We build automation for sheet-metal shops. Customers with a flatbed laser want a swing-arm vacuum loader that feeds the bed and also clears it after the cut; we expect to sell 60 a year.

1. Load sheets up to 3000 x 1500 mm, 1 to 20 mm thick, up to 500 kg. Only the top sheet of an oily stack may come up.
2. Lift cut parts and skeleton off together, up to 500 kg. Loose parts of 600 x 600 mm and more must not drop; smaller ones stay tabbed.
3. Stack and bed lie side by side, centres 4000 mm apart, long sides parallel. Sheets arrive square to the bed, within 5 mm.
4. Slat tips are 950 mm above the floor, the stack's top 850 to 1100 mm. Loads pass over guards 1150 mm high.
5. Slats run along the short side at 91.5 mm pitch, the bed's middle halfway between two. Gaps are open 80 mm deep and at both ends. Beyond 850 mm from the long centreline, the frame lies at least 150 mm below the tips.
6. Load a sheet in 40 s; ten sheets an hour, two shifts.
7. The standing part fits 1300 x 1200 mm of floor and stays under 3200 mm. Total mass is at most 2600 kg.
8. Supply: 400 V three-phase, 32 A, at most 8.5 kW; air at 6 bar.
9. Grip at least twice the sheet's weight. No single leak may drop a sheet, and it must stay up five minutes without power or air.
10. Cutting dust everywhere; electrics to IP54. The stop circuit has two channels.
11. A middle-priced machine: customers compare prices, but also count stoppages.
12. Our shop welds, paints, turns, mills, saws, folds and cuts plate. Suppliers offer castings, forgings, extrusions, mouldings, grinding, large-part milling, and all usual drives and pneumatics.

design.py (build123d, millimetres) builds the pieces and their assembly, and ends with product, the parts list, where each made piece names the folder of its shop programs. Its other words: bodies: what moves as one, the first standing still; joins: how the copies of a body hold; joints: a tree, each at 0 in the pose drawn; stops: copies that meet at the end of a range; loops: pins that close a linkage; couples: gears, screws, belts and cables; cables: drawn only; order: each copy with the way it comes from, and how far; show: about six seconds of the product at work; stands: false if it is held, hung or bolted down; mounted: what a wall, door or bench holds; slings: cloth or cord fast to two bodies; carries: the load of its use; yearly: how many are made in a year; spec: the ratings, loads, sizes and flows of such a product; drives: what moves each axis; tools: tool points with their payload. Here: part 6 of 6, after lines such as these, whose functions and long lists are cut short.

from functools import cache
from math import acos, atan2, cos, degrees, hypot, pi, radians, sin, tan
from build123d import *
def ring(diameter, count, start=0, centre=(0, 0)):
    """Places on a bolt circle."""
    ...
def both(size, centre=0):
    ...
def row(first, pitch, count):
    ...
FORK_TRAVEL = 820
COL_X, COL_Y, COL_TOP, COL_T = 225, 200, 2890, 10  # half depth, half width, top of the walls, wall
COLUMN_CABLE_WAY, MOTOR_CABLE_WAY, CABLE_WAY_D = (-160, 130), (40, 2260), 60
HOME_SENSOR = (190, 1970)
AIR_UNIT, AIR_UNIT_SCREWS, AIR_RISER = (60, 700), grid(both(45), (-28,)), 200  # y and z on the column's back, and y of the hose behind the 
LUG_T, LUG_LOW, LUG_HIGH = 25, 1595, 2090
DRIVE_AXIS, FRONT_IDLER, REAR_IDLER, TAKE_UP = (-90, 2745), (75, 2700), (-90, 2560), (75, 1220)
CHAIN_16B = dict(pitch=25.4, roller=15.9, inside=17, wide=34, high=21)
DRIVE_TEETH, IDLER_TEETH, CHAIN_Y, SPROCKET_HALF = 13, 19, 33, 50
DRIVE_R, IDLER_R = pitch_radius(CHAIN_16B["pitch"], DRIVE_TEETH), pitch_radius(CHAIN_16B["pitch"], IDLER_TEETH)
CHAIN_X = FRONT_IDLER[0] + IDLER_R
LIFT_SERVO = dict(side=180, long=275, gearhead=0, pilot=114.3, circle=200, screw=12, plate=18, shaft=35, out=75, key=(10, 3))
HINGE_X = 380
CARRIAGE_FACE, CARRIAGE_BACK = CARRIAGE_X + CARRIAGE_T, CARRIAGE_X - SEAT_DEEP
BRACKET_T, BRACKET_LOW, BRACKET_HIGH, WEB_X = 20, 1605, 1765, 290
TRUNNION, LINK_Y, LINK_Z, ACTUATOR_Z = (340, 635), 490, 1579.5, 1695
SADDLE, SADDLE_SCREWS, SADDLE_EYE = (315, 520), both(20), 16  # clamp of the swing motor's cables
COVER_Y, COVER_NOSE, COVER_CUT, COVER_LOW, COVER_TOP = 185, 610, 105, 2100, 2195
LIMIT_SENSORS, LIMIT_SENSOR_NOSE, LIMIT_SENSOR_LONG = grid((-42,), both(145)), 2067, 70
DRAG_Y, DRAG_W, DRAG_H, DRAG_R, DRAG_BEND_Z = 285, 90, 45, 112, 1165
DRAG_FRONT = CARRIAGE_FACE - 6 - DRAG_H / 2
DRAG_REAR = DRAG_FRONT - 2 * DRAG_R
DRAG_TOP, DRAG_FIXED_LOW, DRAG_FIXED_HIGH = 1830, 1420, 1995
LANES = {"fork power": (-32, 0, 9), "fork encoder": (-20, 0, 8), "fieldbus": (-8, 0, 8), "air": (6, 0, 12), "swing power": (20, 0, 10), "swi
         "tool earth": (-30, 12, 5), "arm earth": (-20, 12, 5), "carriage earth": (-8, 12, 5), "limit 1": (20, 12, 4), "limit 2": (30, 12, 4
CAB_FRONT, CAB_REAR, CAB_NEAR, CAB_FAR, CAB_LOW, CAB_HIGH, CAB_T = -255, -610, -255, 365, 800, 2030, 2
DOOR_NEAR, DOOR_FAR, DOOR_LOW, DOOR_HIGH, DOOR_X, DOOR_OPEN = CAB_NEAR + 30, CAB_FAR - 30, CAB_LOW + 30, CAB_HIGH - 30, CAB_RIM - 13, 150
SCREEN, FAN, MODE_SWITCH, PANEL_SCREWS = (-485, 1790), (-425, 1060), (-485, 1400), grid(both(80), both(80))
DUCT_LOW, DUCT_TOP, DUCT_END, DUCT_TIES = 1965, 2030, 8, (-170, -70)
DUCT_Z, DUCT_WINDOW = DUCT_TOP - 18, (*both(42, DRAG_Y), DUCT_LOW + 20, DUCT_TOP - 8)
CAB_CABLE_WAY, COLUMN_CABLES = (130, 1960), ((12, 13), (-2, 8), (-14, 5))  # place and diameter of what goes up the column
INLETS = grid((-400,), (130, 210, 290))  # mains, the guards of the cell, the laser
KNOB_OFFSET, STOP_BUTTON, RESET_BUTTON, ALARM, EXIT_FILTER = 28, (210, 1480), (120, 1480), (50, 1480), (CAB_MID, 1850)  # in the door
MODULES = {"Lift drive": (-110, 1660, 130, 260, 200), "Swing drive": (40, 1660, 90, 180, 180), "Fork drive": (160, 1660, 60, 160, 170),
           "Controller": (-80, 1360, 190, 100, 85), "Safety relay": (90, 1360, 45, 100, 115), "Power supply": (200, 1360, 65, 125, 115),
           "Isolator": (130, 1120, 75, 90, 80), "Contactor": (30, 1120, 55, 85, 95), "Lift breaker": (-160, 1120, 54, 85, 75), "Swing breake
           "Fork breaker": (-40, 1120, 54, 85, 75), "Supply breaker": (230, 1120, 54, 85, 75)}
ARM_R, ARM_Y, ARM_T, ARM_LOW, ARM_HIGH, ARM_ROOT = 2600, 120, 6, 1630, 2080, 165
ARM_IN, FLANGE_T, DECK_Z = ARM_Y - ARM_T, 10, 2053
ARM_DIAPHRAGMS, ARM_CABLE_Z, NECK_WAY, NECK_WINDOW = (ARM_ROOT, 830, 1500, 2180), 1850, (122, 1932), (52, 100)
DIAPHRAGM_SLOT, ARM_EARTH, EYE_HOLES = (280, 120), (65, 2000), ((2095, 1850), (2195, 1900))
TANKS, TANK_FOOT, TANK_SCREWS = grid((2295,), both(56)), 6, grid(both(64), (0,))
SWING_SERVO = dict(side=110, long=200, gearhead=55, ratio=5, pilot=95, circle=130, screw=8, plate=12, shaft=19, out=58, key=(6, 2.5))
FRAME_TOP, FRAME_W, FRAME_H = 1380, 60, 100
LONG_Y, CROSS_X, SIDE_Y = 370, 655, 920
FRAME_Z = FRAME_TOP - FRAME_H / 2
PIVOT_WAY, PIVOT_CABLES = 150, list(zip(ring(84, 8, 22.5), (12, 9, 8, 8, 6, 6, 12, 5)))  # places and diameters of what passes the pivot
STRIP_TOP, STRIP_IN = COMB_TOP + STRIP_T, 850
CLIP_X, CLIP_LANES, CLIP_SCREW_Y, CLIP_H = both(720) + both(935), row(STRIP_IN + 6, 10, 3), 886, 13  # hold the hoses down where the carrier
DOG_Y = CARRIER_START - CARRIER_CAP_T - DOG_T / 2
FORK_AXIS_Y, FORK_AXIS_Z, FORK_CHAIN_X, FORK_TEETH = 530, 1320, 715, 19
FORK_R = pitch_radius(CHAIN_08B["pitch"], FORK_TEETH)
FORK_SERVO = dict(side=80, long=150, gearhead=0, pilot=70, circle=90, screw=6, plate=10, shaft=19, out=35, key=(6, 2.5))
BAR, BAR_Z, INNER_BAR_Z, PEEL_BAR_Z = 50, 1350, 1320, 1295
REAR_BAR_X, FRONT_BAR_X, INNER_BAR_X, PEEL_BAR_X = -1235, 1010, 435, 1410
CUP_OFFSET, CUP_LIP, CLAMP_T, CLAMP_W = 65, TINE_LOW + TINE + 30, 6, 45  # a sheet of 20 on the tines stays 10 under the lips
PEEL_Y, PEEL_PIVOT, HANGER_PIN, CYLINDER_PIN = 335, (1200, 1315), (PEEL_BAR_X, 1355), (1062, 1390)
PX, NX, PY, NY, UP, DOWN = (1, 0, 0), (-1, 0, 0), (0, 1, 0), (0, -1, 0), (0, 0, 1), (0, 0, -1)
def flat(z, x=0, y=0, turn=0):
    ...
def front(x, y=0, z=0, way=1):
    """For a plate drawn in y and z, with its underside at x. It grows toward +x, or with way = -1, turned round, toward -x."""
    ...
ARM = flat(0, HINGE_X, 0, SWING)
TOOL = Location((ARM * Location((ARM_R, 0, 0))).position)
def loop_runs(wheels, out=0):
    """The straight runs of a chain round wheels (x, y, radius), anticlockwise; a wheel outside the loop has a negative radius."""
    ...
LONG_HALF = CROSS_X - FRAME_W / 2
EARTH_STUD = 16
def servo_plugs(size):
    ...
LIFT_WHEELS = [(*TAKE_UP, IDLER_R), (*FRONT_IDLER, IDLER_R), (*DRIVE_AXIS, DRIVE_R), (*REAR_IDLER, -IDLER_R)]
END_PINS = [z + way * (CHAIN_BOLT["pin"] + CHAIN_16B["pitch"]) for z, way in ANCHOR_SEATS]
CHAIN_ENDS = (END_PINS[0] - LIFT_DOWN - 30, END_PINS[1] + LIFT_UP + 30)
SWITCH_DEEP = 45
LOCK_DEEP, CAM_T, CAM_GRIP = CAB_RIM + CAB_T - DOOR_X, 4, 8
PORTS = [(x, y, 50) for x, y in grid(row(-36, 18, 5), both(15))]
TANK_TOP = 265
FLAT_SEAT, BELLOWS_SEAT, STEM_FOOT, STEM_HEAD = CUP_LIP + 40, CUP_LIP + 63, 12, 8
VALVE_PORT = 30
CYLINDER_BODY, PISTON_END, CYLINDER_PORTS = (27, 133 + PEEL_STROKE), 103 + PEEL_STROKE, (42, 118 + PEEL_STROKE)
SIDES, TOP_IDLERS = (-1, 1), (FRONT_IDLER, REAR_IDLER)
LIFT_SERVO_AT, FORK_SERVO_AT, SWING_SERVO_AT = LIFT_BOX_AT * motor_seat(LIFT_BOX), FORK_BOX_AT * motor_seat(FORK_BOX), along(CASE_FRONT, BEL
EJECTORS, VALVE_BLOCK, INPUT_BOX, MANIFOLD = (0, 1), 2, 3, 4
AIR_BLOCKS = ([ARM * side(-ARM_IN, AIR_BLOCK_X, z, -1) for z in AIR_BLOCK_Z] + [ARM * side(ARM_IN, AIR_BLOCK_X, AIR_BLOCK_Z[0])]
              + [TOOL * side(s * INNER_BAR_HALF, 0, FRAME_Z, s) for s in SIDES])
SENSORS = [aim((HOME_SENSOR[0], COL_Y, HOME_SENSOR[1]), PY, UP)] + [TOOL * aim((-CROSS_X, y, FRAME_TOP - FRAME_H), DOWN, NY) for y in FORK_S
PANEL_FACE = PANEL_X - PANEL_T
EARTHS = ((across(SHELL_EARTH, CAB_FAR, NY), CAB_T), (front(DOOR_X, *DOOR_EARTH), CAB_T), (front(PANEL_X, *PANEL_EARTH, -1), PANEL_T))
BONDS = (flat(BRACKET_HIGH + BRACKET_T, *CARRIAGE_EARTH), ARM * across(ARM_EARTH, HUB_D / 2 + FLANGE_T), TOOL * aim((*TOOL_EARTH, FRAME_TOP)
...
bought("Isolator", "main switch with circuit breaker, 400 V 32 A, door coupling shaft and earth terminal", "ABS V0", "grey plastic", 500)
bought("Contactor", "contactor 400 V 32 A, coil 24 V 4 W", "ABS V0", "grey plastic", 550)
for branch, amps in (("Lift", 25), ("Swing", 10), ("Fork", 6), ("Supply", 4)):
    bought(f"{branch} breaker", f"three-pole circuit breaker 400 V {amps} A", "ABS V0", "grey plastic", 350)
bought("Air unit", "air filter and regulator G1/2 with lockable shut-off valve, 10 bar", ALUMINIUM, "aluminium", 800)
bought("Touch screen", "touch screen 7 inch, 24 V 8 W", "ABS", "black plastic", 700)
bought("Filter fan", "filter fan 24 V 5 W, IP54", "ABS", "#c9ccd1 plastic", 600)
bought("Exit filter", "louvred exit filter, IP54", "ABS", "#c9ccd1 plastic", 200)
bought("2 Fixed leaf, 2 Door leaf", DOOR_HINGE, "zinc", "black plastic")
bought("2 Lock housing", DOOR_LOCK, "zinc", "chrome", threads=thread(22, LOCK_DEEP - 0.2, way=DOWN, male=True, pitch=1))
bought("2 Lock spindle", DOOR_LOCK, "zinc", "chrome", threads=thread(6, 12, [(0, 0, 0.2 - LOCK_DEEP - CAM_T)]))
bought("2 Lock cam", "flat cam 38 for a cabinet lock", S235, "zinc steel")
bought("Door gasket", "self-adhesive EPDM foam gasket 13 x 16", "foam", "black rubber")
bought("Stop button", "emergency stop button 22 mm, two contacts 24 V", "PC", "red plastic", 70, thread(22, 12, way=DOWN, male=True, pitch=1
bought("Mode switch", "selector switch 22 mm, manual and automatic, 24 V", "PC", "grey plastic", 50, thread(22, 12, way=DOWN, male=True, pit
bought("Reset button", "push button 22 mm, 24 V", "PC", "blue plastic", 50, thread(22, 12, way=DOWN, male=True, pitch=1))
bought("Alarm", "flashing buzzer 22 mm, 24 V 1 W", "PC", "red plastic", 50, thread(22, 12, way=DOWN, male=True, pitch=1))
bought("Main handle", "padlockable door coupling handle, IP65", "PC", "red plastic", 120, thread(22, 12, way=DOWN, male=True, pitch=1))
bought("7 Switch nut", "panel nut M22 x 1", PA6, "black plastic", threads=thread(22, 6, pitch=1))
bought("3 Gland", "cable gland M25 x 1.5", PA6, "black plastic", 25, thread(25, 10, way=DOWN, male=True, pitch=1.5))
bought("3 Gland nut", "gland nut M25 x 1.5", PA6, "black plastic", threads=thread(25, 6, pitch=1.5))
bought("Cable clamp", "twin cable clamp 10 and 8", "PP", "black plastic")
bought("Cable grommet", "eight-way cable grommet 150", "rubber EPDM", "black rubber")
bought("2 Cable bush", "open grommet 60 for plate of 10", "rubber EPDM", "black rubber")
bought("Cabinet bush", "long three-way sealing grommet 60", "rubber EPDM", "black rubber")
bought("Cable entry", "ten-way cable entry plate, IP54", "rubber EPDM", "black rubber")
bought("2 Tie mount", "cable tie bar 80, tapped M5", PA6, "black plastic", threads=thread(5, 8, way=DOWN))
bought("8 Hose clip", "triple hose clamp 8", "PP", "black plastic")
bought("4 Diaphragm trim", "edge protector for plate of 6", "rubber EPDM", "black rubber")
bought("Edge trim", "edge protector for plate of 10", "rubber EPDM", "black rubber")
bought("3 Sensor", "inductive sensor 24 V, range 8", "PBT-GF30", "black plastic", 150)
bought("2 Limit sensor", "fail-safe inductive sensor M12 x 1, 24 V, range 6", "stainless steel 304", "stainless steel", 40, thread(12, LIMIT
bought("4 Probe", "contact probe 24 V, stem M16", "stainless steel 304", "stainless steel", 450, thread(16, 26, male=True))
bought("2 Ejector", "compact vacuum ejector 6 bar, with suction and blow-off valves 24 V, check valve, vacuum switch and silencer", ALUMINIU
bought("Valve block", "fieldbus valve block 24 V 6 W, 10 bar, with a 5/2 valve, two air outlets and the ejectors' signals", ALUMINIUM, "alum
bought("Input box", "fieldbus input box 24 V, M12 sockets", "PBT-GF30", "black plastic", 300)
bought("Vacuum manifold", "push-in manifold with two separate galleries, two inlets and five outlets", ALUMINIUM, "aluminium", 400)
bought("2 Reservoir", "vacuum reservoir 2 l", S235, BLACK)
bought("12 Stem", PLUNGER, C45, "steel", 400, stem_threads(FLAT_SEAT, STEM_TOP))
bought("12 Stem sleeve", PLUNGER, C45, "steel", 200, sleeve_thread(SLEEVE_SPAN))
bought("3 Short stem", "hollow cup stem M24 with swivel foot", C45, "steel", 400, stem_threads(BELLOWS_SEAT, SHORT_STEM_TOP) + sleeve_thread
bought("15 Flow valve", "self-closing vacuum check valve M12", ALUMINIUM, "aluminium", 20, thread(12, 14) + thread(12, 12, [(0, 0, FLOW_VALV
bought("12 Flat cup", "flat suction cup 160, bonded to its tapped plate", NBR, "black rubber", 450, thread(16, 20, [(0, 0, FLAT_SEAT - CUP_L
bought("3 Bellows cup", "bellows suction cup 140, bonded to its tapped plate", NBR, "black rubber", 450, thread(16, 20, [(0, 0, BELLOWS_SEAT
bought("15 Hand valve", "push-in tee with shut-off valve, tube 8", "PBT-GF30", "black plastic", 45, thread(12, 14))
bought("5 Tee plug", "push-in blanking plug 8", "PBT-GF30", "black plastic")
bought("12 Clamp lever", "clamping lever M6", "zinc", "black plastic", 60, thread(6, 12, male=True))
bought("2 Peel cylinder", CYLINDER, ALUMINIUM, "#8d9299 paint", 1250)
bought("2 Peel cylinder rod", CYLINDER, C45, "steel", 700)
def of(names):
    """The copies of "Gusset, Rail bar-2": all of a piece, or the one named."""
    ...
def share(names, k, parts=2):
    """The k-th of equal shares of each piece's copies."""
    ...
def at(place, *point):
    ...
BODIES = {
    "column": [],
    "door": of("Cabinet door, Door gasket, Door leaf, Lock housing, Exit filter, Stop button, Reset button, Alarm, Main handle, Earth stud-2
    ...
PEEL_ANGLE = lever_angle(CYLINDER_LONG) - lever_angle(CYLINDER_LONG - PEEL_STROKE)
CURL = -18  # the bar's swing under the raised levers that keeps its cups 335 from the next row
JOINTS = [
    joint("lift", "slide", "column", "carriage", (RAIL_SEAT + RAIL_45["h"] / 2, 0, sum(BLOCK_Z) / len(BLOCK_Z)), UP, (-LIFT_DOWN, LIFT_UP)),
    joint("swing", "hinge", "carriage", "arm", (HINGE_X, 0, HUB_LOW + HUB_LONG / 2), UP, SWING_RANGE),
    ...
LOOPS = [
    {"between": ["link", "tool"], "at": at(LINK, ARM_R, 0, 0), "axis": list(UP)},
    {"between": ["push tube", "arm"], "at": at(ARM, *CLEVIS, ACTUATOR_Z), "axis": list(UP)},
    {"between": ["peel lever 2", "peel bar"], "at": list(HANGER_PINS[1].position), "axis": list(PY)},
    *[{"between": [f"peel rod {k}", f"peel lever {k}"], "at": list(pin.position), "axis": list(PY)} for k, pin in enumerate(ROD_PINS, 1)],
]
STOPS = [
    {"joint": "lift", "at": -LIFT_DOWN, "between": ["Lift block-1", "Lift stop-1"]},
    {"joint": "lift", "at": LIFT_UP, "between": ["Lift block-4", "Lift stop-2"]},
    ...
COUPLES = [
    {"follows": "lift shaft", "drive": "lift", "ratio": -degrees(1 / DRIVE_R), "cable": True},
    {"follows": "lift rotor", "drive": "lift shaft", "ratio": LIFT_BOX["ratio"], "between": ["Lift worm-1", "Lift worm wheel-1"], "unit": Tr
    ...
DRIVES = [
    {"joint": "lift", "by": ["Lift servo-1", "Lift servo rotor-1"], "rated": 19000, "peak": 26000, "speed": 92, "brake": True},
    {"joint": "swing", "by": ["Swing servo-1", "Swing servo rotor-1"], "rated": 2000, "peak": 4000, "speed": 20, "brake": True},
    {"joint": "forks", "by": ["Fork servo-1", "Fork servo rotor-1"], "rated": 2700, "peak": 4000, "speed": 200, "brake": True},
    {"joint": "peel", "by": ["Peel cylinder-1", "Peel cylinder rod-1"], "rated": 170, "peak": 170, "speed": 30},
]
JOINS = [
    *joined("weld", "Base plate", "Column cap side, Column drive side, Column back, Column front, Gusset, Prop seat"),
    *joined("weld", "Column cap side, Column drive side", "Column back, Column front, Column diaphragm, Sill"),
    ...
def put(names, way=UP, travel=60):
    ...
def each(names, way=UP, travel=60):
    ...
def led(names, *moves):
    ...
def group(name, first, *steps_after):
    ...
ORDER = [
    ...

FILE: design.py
    put("@cabinet", NX, 300), led("Cabinet bush", (-60, 0, 0), (0, 0, -100), (-320, 0, 0)), *each("Panel spacer, @panel, Cabinet screw", NX, 380), put(", ".join(MODULES), NX, 380), put("Module screw", NX, 380),
    put("Touch screen, Mode switch", PY), put("Filter fan", NY, 70), put(share("Bezel screw", 0, 3), PY), put(share("Bezel screw", 1, 3), NY), put("Gland", DOWN),
    put("Switch nut-1", NY), *[led([nut], (0, 0, 60), (0, -40, 0), (-260, 0, 0)) for nut in of("Gland nut")],
    put("Sensor-1", PY), put(share("Sensor screw", 0, 3), PY),
    led("Cable chain fixed run, Cable chain moving run", (0, 0, -40), (0, 150, 0)), put("Duct screw", PY), put("Chain holder screw", PX, 20),
    *each("Cable clamp, Cable clamp screw"),
    group("door", "Cabinet door", put(share("Door nut", 1) + share("Bezel nut", 2, 3), PX), put("Door gasket", PX), put("Stop button, Reset button, Alarm, Main handle, Exit filter, Earth stud-2", NX),
          put(share("Bezel screw", 2, 3), NX), *[put(share("Lock housing, Lock spindle", k), NX) for k in (0, 1)],
          put(of("Switch nut")[1:], PX), *each("Lock cam, Lock screw, Earth washer-2, Earth nut-2", PX)),
    led("@door", (0, -CAM_GRIP - 0.5, 0), (-60, 0, 0)), *[put(share("Fixed leaf, Door leaf", k), NX) for k in (0, 1)], put("Door screw", NX),
]


# Cables and hoses

POWER, EARTH, SIGNAL, AIR, VACUUM = "black rubber", "#7fb81e plastic", "#3a3a3c plastic", "#2a62c8 plastic", "#e8571c plastic"


def cable(d, finish, *runs):
    """Runs are (body, place, corner, ...); every corner is rounded to three diameters and a half, as far as its legs allow."""
    corners = [(body, Vector(at(place, *point))) for body, place, *points in runs for point in points]
    ways = [(b - a).normalized() for (_, a), (_, b) in zip(corners, corners[1:])]
    through = [[corners[0][0], list(corners[0][1]), list(ways[0])]]
    for k, (body, corner) in enumerate(corners[1:-1]):
        cut = max(3.5 * d * tan(radians(ways[k].get_angle(ways[k + 1])) / 2), d)
        room = min((corners[j][1] - corner).length * (0.95 if j in (0, len(corners) - 1) else 0.49) for j in (k, k + 2))
        through += [[body, list(corner + ways[k + j] * s * min(cut, room)), list(ways[k + j])] for j, s in enumerate(SIDES)]
    return {"d": d, "finish": finish, "through": through + [[corners[-1][0], list(corners[-1][1]), list(ways[-1])]]}


HERE, LOOM_X, UNDER_Z, CLIP_Z = flat(0), -545, 1253, STRIP_TOP + CLIP_H / 2


def terminal(name, slot, loom=LOOM_X):
    """A terminal of a unit in the cabinet, and the place in front of it."""
    y, z, _, _, deep = MODULES[name]
    return (PANEL_FACE - deep, y, z + slot), (loom, y, z + slot)


def wire(d, start, end, loom=LOOM_X):
    return cable(d, POWER, ("column", HERE, *terminal(*start, loom), *terminal(*end, loom)[::-1]))


def inlet_cable(d, k, end, loom):
    x, y = INLETS[k]
    return cable(d, POWER, ("column", HERE, (x, y, CAB_LOW - 28), (x, y, CAB_LOW + 130), (loom, y, MODULES[end[0]][1] - 130), *terminal(*end, loom)[::-1]))


def door_cable(start, place):
    """It crosses to the door beside the hinges."""
    y, z = place
    return cable(6, SIGNAL, ("column", HERE, *terminal(*start, -500), (-530, CAB_NEAR + 80, z - 120)), ("door", HERE, (-560, CAB_NEAR + 110, z - 30), (LOOM_X, y, z), (DOOR_X + SWITCH_DEEP, y, z)))


def earth_wire(k):
    """From the earth terminal to its own stud on shell, door or panel."""
    stud, _ = EARTHS[k]
    return cable(5, EARTH, ("column", HERE, *terminal("Isolator", -34, -410 - 15 * k)), ("door" if k == 1 else "column", stud, (0, 0, 130), (0, 0, EARTH_STUD)))


def up_the_column(name, slot, k):
    lane = COLUMN_CABLES[k][0]
    y, z = CAB_CABLE_WAY[0] + lane, CAB_CABLE_WAY[1]
    x, high = MOTOR_CABLE_WAY[0] + lane, MOTOR_CABLE_WAY[1]
    return ("column", HERE, *terminal(name, slot), (LOOM_X, y, z), (COLUMN_CABLE_WAY[0], y, z), (COLUMN_CABLE_WAY[0], y, high), (x, y - 15, high))


def lift_motor_cable(slot, plug):
    x, y, z = at(LIFT_SERVO_AT, *servo_plugs(LIFT_SERVO)[plug])
    (lane, d), low = COLUMN_CABLES[plug], MOTOR_CABLE_WAY[1]
    return cable(d, POWER, up_the_column("Lift drive", slot, plug), ("column", HERE, (MOTOR_CABLE_WAY[0] + lane, y, low), (x + 55 - 20 * plug, y, low), (x + 55 - 20 * plug, y, z), (x, y, z)))


def from_the_cabinet(lane, start):
    y, z = DRAG_Y + LANES[lane][0], DUCT_Z - LANES[lane][1]
    return ("column", HERE, *terminal(*start), (LOOM_X, y, z - 110), (LOOM_X, y, z))


def through_the_chain(lane, high):
    across_it, layer, _ = LANES[lane]
    y, middle, r = DRAG_Y + across_it, DRAG_FRONT - DRAG_R, DRAG_R - 6 + layer
    bend = [(middle + x, y, DRAG_BEND_Z + z) for x, z in ring(2 * r / cos(pi / 12), 12, 195)[:6]]
    return [("column", HERE, (middle - r, y, DUCT_Z - layer), (middle - r, y, DRAG_FIXED_LOW + 20)), ("carriage", HERE, *bend, (middle + r, y, high))]


def to_the_carriage(lane, finish, start, high, *runs):
    return cable(LANES[lane][2], finish, from_the_cabinet(lane, start), *through_the_chain(lane, high), *runs)


def swing_motor_cable(lane, slot, plug):
    x, y, z = at(SWING_SERVO_AT, *servo_plugs(SWING_SERVO)[plug])
    high, eye, low = DRAG_TOP + 45, SADDLE[0] - 7 + 14 * plug, BRACKET_HIGH + BRACKET_T + SADDLE_EYE
    return to_the_carriage(lane, POWER, ("Swing drive", slot), high,
                           ("carriage", HERE, (eye - 30, 385, high), (eye, SADDLE[1] - 55, low), (eye, SADDLE[1] + 45, low), (*TRUNNION, low + 35 + 12 * plug)),
                           ("actuator", HERE, (x, y, low + 25 + 12 * plug), (x, y, z)))

def limit_cable(k):
    """Up through the gap between lug and hinge cover."""
    (x, y), near, high = LIMIT_SENSORS[k], CARRIAGE_FACE + 20 + 8 * k, COVER_TOP - 25
    return to_the_carriage(f"limit {k + 1}", SIGNAL, ("Safety relay", -8 + 6 * k), LUG_HIGH - 100,
                           ("carriage", HERE, (near, COVER_Y - 6, LUG_HIGH - 30), (near, COVER_Y - 6, high), (near + 10, 0.8 * y, high), (HINGE_X + x, y, high), (HINGE_X + x, y, LIMIT_SENSOR_NOSE + LIMIT_SENSOR_LONG)))


def neck_z(k):
    return NECK_WAY[1] - 28 + 14 * k


def bow(z):
    """The slack for the swing, between chain and neck."""
    return [("carriage", HERE, (295, 365, z), (400, 345, z)), ("arm", ARM, (NECK_WAY[0], 195, z))]


def along_the_arm(k):
    return [*bow(neck_z(k)), ("arm", ARM, (NECK_WAY[0], 0, neck_z(k)), (TANKS[0][0] + 90, 0, neck_z(k)))]


def to_the_bond(k, body):
    return (body, BONDS[k], (0, 0, 30), (0, 0, TOOTHED_T + 6))


def port(block, k, out=0):
    x, y, z = PORTS[k]
    return at(AIR_BLOCKS[block], x, y, z + out)


def fitting(block, k, out=40):
    return ("arm" if block <= VALVE_BLOCK else "tool", HERE, port(block, k), port(block, k, out))


def into(run):
    return run[:2] + run[2:][::-1]


def down_the_pivot(k, low=UNDER_Z):
    (x, y), _ = PIVOT_CABLES[k]
    return [("arm", TOOL, (x, y, ARM_LOW + 150)), ("tool", TOOL, (x, y, low))]


def fork_motor_cable(lane, slot, plug):
    _, y, z = at(TOOL.inverse() * FORK_SERVO_AT, *servo_plugs(FORK_SERVO)[plug])
    x, out = -95 - 12 * plug, y + 45
    return to_the_carriage(lane, POWER, ("Fork drive", slot), neck_z(plug), *along_the_arm(plug), *down_the_pivot(1 + plug, UNDER_Z - 12),
                           ("tool", TOOL, (x, 150, UNDER_Z - 12), (x, out, UNDER_Z - 12), (x, out, z), (0, out, z), (0, y, z)))


def under_the_frame(block, k, x, y):
    """From a fitting on a long tube, under that tube to x, and on under a cross tube or bar to y."""
    start, lane = at(TOOL.inverse(), *port(block, k, 35)), (LONG_Y - 25 + 9 * k) * (1 if block == MANIFOLD else -1)
    return [fitting(block, k, 35), ("tool", TOOL, (*start[:2], UNDER_Z), (start[0], lane, UNDER_Z), (x, lane, UNDER_Z), (x, y, UNDER_Z))]


def inside_x(x, lane):
    """Where a hose runs beside a cross tube, inside the forks' dogs and carriers."""
    return (LONG_HALF - 12 * lane) * x / abs(x)


def along_the_strip(x, way, lane):
    """Through the clips on a stripper strip to x, 18 under the carriers."""
    y = way * CLIP_LANES[lane]
    return ("tool", TOOL, (inside_x(x, lane), y, CLIP_Z), (x, y, CLIP_Z))


def out_to(block, k, x, way, lane):
    return [*under_the_frame(block, k, inside_x(x, lane), way * (STRIP_IN - 70)), along_the_strip(x, way, lane)]


def peel_hose(k):
    x, _, z = at(TOOL.inverse() * CYLINDERS[0], CYLINDER_PORTS[k], 0, 0)
    turn, half = FRONT_BAR_X + 125 + 15 * k, 32
    return [cable(6, AIR, fitting(VALVE_BLOCK, 4 + k, 30 + 15 * k), *down_the_pivot(4 + k), ("tool", TOOL, (150, -280 + 8 * k, UNDER_Z), (inside_x(1, k), -280 + 8 * k, UNDER_Z), (inside_x(1, k), 70 - STRIP_IN, UNDER_Z)),
                  along_the_strip(turn, -1, k), ("tool", TOOL, (turn, 90 - STRIP_IN, BAR_Z)), ("peel cylinder 1", TOOL, (x, -PEEL_Y - 120, z), (x, -PEEL_Y - half, z))),
            cable(6, AIR, ("peel cylinder 1", TOOL, (x, half - PEEL_Y, z)), ("peel cylinder 2", TOOL, (x, PEEL_Y - half, z)))]


def cup_row(feeder, valves, beside):
    """The feeder of a row of cups, which enters its first valve, and the hoses from valve to valve, tied beside the bar."""
    owners = [f"cup {k + 1}" if k < len(CUPS) else "peel bar" for k in valves]
    (x, y, low), last = VALVES[valves[0]], feeder[-1][-1]
    way, z = y / abs(y), low + VALVE_PORT
    hoses = [cable(8, VACUUM, *feeder, (owners[0], TOOL, (x, last[1], z), (x, y + way * 22, z)))]
    for n in range(len(valves) - 1):
        (x0, y0, _), (x1, y1, _) = VALVES[valves[n]], VALVES[valves[n + 1]]
        middle = ("tool" if valves[n] < len(CUPS) else "peel bar", TOOL, (beside[0], y0 - way * 170, beside[1]), (beside[0], y1 + way * 170, beside[1]))
        hoses.append(cable(8, VACUUM, (owners[n], TOOL, (x0, y0 - way * 22, z), (x0, y0 - way * 55, z)), middle, (owners[n + 1], TOOL, (x1, y1 + way * 55, z), (x1, y1 + way * 22, z))))
    return hoses


def probe_cable(k):
    x, y = PROBES[k]
    way, top = x / abs(x), STRIP_TOP + 20
    return cable(4, SIGNAL, *out_to(INPUT_BOX, 3 + k, x - way * 70, y / abs(y), 2), ("tool", TOOL, (x - way * 20, 0.96 * y, top + 22), (x, y, top + 22), (x, y, top)))


def fork_sensor_cable(k):
    x, y, z = at(TOOL.inverse() * SENSORS[1 + k], 0, -15, 15)
    return cable(4, SIGNAL, *under_the_frame(INPUT_BOX, 1 + k, x + 45, y), ("tool", TOOL, (x + 22, y, z), (x, y, z)))


def vacuum_circuit(k):
    """An ejector's air and signals, its reservoir, and its hose to the manifold."""
    ejector, (x, y), top = EJECTORS[k], TANKS[k], ARM_LOW + FLANGE_T + TANK_TOP
    return [cable(10, AIR, fitting(VALVE_BLOCK, 3 + 5 * k), into(fitting(ejector, 3))), cable(5, SIGNAL, fitting(VALVE_BLOCK, 2 + 5 * k), into(fitting(ejector, 2))),
            cable(10, VACUUM, fitting(ejector, 1), ("arm", ARM, (x + 110, y, top + 90), (x, y, top + 90), (x, y, top))),
            cable(12, VACUUM, fitting(ejector, 0, 45), *down_the_pivot(6 * k, FRAME_Z - 15), into(fitting(MANIFOLD, 6 * k, 120)))]


def air_hose():
    """From the air unit up behind the cabinet, and into the duct from below."""
    x, y, z = at(front(-COL_X, *AIR_UNIT, -1), -65, 0, 36)
    riser, lane = -COL_X - 15, DRAG_Y + LANES["air"][0]
    return cable(12, POWER, ("column", HERE, (x, y, z), (x, AIR_RISER, z), (riser, AIR_RISER, z + 90), (riser, AIR_RISER, DUCT_LOW - 15), (riser + 45, lane, DUCT_LOW - 15), (riser + 120, lane, DUCT_Z)),
                 *through_the_chain("air", neck_z(3)), *along_the_arm(3), into(fitting(VALVE_BLOCK, 1, 45)))


def fork_pull(fork, way):
    """The pitch line along which a roller chain pulls a fork."""
    z, dog = FORK_AXIS_Z - way * FORK_R, way * DOG_Y
    return cable(2, "blackened steel", ("fork shaft", TOOL, (FORK_CHAIN_X, FORK_AXIS_Y, z)), ("tool", TOOL, (FORK_CHAIN_X, FORK_AXIS_Y - 30, z)), (fork, TOOL, (FORK_CHAIN_X, dog, z)))


def chain_ends(y):
    """A lift chain's ends: the hoisting one from the drive sprocket to its bolt, and the return."""
    (start, end), d = loop_runs(LIFT_WHEELS)[1], CHAIN_16B["roller"]
    over = [(FRONT_IDLER[0] + x, y, FRONT_IDLER[1] + z) for x, z in ring(2 * IDLER_R / cos(pi / 12), 12, 15)[2::-1]]
    return [cable(d, "blackened steel", ("lift shaft", HERE, (end.X, y, end.Y)), ("column", HERE, *over, (CHAIN_X, y, CHAIN_ENDS[1])), ("carriage", HERE, (CHAIN_X, y, END_PINS[1]))),
            cable(d, "blackened steel", ("column", HERE, (CHAIN_X, y, CHAIN_ENDS[0])), ("carriage", HERE, (CHAIN_X, y, END_PINS[0])))]


VALVE_Z, DRIVE_NAMES = VALVES[0][2] + VALVE_PORT, ("Lift", "Swing", "Fork")
# 400 V 3~, 32 A, from the works: main switch, contactor, then a breaker for each drive: lift 25 A (4 mm2; 20 A), swing 10 A (1.5 mm2; 6 A) and forks 6 A (1 mm2; 3.5 A).
# Each drive has a power cable with the brake's pair, and an encoder cable, to its motor, and switches that brake.
# Earth: shell, door and panel each have a stud on bare metal; the panel's screws bond the column; carriage, arm and tool each have a lead of 6 mm2 and a screw.
# 24 V, 10 A, from the power supply behind the main switch and a breaker of 4 A: controller, touch screen, fan, safety relay, fieldbus, and each drive for its logic and brake.
# The stop button, the two swing limit sensors, and by their own gland the cell's light curtain and stop buttons, open both channels of the safety relay. It drops the contactor
# and each drive's torque; the brakes fall in and the vacuum stays. The reset button closes it again.
# The controller reads the mode switch, the lift's home sensor and, by the third gland, the laser; it sounds the alarm when a vacuum falls. By the fieldbus it reaches the drives,
# the valve block (peel valve; each ejector's suction, blow-off and vacuum switch) and the input box (two fork sensors, four probes).
# Air at 6 bar, 1.5 m3/min at most: air unit, valve block, then the ejectors and the peel cylinders.
# Vacuum, in two circuits, each with its ejector, check valve and reservoir: one has the two outer rows of cups, the other the two inner rows and the peel bar.
# At -0.6 bar the six flat cups of either circuit hold 6.5 kN, and all the cups 15 kN. Every cup has a valve that shuts if it leaks.
CABLES = [
    inlet_cable(16, 0, ("Isolator", -22), LOOM_X + 40), inlet_cable(12, 1, ("Safety relay", -36), -480), inlet_cable(10, 2, ("Controller", -32), -490),
    *[earth_wire(k) for k in range(len(EARTHS))],
    wire(14, ("Isolator", 0), ("Contactor", -20), -440), wire(12, ("Isolator", 24), ("Supply breaker", 24), -440), wire(8, ("Supply breaker", -20), ("Power supply", -45), -460),
    *[wire(14, ("Contactor", -4 + 14 * k), (f"{name} breaker", -20), -470 + 20 * k) for k, name in enumerate(DRIVE_NAMES)],
    *[wire(d, (f"{name} breaker", 20), (f"{name} drive", slot)) for name, d, slot in zip(DRIVE_NAMES, (13, 10, 9), (-100, -70, -60))],
    wire(6, ("Power supply", -30), ("Controller", -25), -460), wire(6, ("Power supply", -15), ("Safety relay", -20), -430), wire(6, ("Safety relay", -28), ("Contactor", 30), -470),
    *[wire(7, ("Power supply", 25 + 10 * k), (f"{name} drive", -50), -530) for k, name in enumerate(DRIVE_NAMES)],
    *[wire(6, ("Safety relay", 22 + 7 * k), (f"{name} drive", -35), -520) for k, name in enumerate(DRIVE_NAMES)],
    wire(6, ("Controller", -10), ("Lift drive", -15), -520), wire(6, ("Lift drive", 10), ("Swing drive", -15), -520), wire(6, ("Swing drive", 5), ("Fork drive", -20), -520),
    door_cable(("Safety relay", 6), STOP_BUTTON), door_cable(("Safety relay", 14), RESET_BUTTON), door_cable(("Controller", 12), ALARM),
    cable(5, SIGNAL, ("column", HERE, *terminal("Controller", -38, MODE_SWITCH[0]), (MODE_SWITCH[0], 250, MODE_SWITCH[1]), (MODE_SWITCH[0], CAB_FAR - SWITCH_DEEP, MODE_SWITCH[1]))),
    cable(6, SIGNAL, ("column", HERE, *terminal("Controller", 5, SCREEN[0]), (SCREEN[0], 250, SCREEN[1]), (SCREEN[0], CAB_FAR - 35, SCREEN[1]))),
    cable(5, SIGNAL, ("column", HERE, *terminal("Power supply", 5, -490), (-490, -140, FAN[1]), (-490, CAB_NEAR + 60, FAN[1]))),
    lift_motor_cable(50, 0), lift_motor_cable(80, 1),
    cable(5, SIGNAL, up_the_column("Controller", 20, 2), ("column", HERE, (MOTOR_CABLE_WAY[0] - 14, COL_Y + 25, MOTOR_CABLE_WAY[1]), (HOME_SENSOR[0], COL_Y + 15, HOME_SENSOR[1] + 130), (HOME_SENSOR[0], COL_Y + 15, HOME_SENSOR[1] + 42))),
    swing_motor_cable("swing power", 35, 0), swing_motor_cable("swing encoder", 60, 1), fork_motor_cable("fork power", 20, 0), fork_motor_cable("fork encoder", 50, 1),
    limit_cable(0), limit_cable(1),
    to_the_carriage("carriage earth", EARTH, ("Isolator", -34), DRAG_TOP + 30, ("carriage", BONDS[0], (0, 0, 70), (0, 0, TOOTHED_T + 6))),
    to_the_carriage("arm earth", EARTH, ("Isolator", -34), ARM_EARTH[1], *bow(ARM_EARTH[1]), to_the_bond(1, "arm")),
    to_the_carriage("tool earth", EARTH, ("Isolator", -34), neck_z(4), *along_the_arm(4), *down_the_pivot(7, FRAME_TOP - 30), to_the_bond(2, "tool")),
    to_the_carriage("fieldbus", SIGNAL, ("Controller", 35), neck_z(2), *along_the_arm(2), into(fitting(VALVE_BLOCK, 0))),
    air_hose(), *vacuum_circuit(0), *vacuum_circuit(1),
    cable(8, SIGNAL, fitting(VALVE_BLOCK, 6), *down_the_pivot(3, FRAME_Z - 15), into(fitting(INPUT_BOX, 0, 120))),
    *peel_hose(0), *peel_hose(1),
    *cup_row(out_to(MANIFOLD, 1, CUPS[2][0], 1, 0), (2, 1, 0), (REAR_BAR_X - 30, BAR_Z)),
    *cup_row(out_to(MANIFOLD, 2, CUPS[5][0], 1, 0), (5, 4, 3), (FRONT_BAR_X + 10, BAR_Z - 50)),
    *[hose for k, x in enumerate(both(INNER_BAR_X)) for hose in cup_row(under_the_frame(MANIFOLD, 3 + k, x, -660), range(6 + 3 * k, 9 + 3 * k), (x, FRAME_TOP + 6))],
    *cup_row(out_to(MANIFOLD, 5, PEEL_BAR_X, 1, 1), (14, 13, 12), (PEEL_BAR_X + 31, PEEL_BAR_Z + 15)),
    *[probe_cable(k) for k in range(4)], *[fork_sensor_cable(k) for k in range(2)],
    # The links of the cable chain that roll from one run to the other
    *[cable(DRAG_H, "black plastic", ("column", HERE, (DRAG_REAR, y, DRAG_FIXED_LOW)), ("carriage", HERE, (DRAG_REAR, y, DRAG_BEND_Z))) for y in row(DRAG_Y - DRAG_H / 2, DRAG_H / 2, 3)],
    fork_pull("near fork", -1), fork_pull("far fork", 1), *chain_ends(-CHAIN_Y), *chain_ends(CHAIN_Y),
]

product = {
    "name": "Servo swing-arm sheet loader with vacuum cups and unloading forks",
    "yearly": 60,
    "pieces": PIECES,
    "bodies": BODIES,
    "joins": JOINS,
    "joints": JOINTS,
    "loops": LOOPS,
    "stops": STOPS,
    "couples": COUPLES,
    "slings": [[cover, "column", "carriage"] for cover in of("Pleated cover")],
    "drives": DRIVES,
    "tools": [{"on": "Pedestal plate-1", "at": at(TOOL, 0, 0, CUP_LIP), "payload_kg": 500}],
    "carries": [{"on": of("Stem, Short stem"), "newtons": 4900}],
    "cables": CABLES,
    "order": ORDER,
    "show": [  # the order of the moves, not their true heights: the controller closes the forks 100 mm above the stack, here they close higher up
        {"move": {"lift": -400}, "seconds": 0.9},
        {"move": {"peel": PEEL_ANGLE, "curl": CURL}, "seconds": 0.3},
        {"move": {"lift": 150, "peel": 0, "curl": 0}, "seconds": 0.9},
        {"move": {"forks": FORK_TRAVEL}, "seconds": 0.7},
        {"move": {"swing": 55}, "seconds": 1.1},
        {"move": {"lift": -250}, "seconds": 0.6},
        {"move": {"forks": 0}, "seconds": 0.8},
        {"move": {"forks": FORK_TRAVEL}, "seconds": 0.8},
        {"move": {"lift": 0, "swing": 0}, "seconds": 1.1},
        {"move": {"forks": 0}, "seconds": 0.7},
    ],
    "stands": False,
    "mounted": of("Floor plate, Anchor"),
    "spec": {"grams": 2100000, "volts": 400, "watts": 8500,
             "flows": [{"of": "air", "bar": 0.8, "in": at(TOOL, *CUPS[0][:2], FLAT_SEAT - 25), "out": at(TOOL, CUPS[0][0], CUPS[0][1] + 20, VALVE_Z), "bore": 6}]},
}
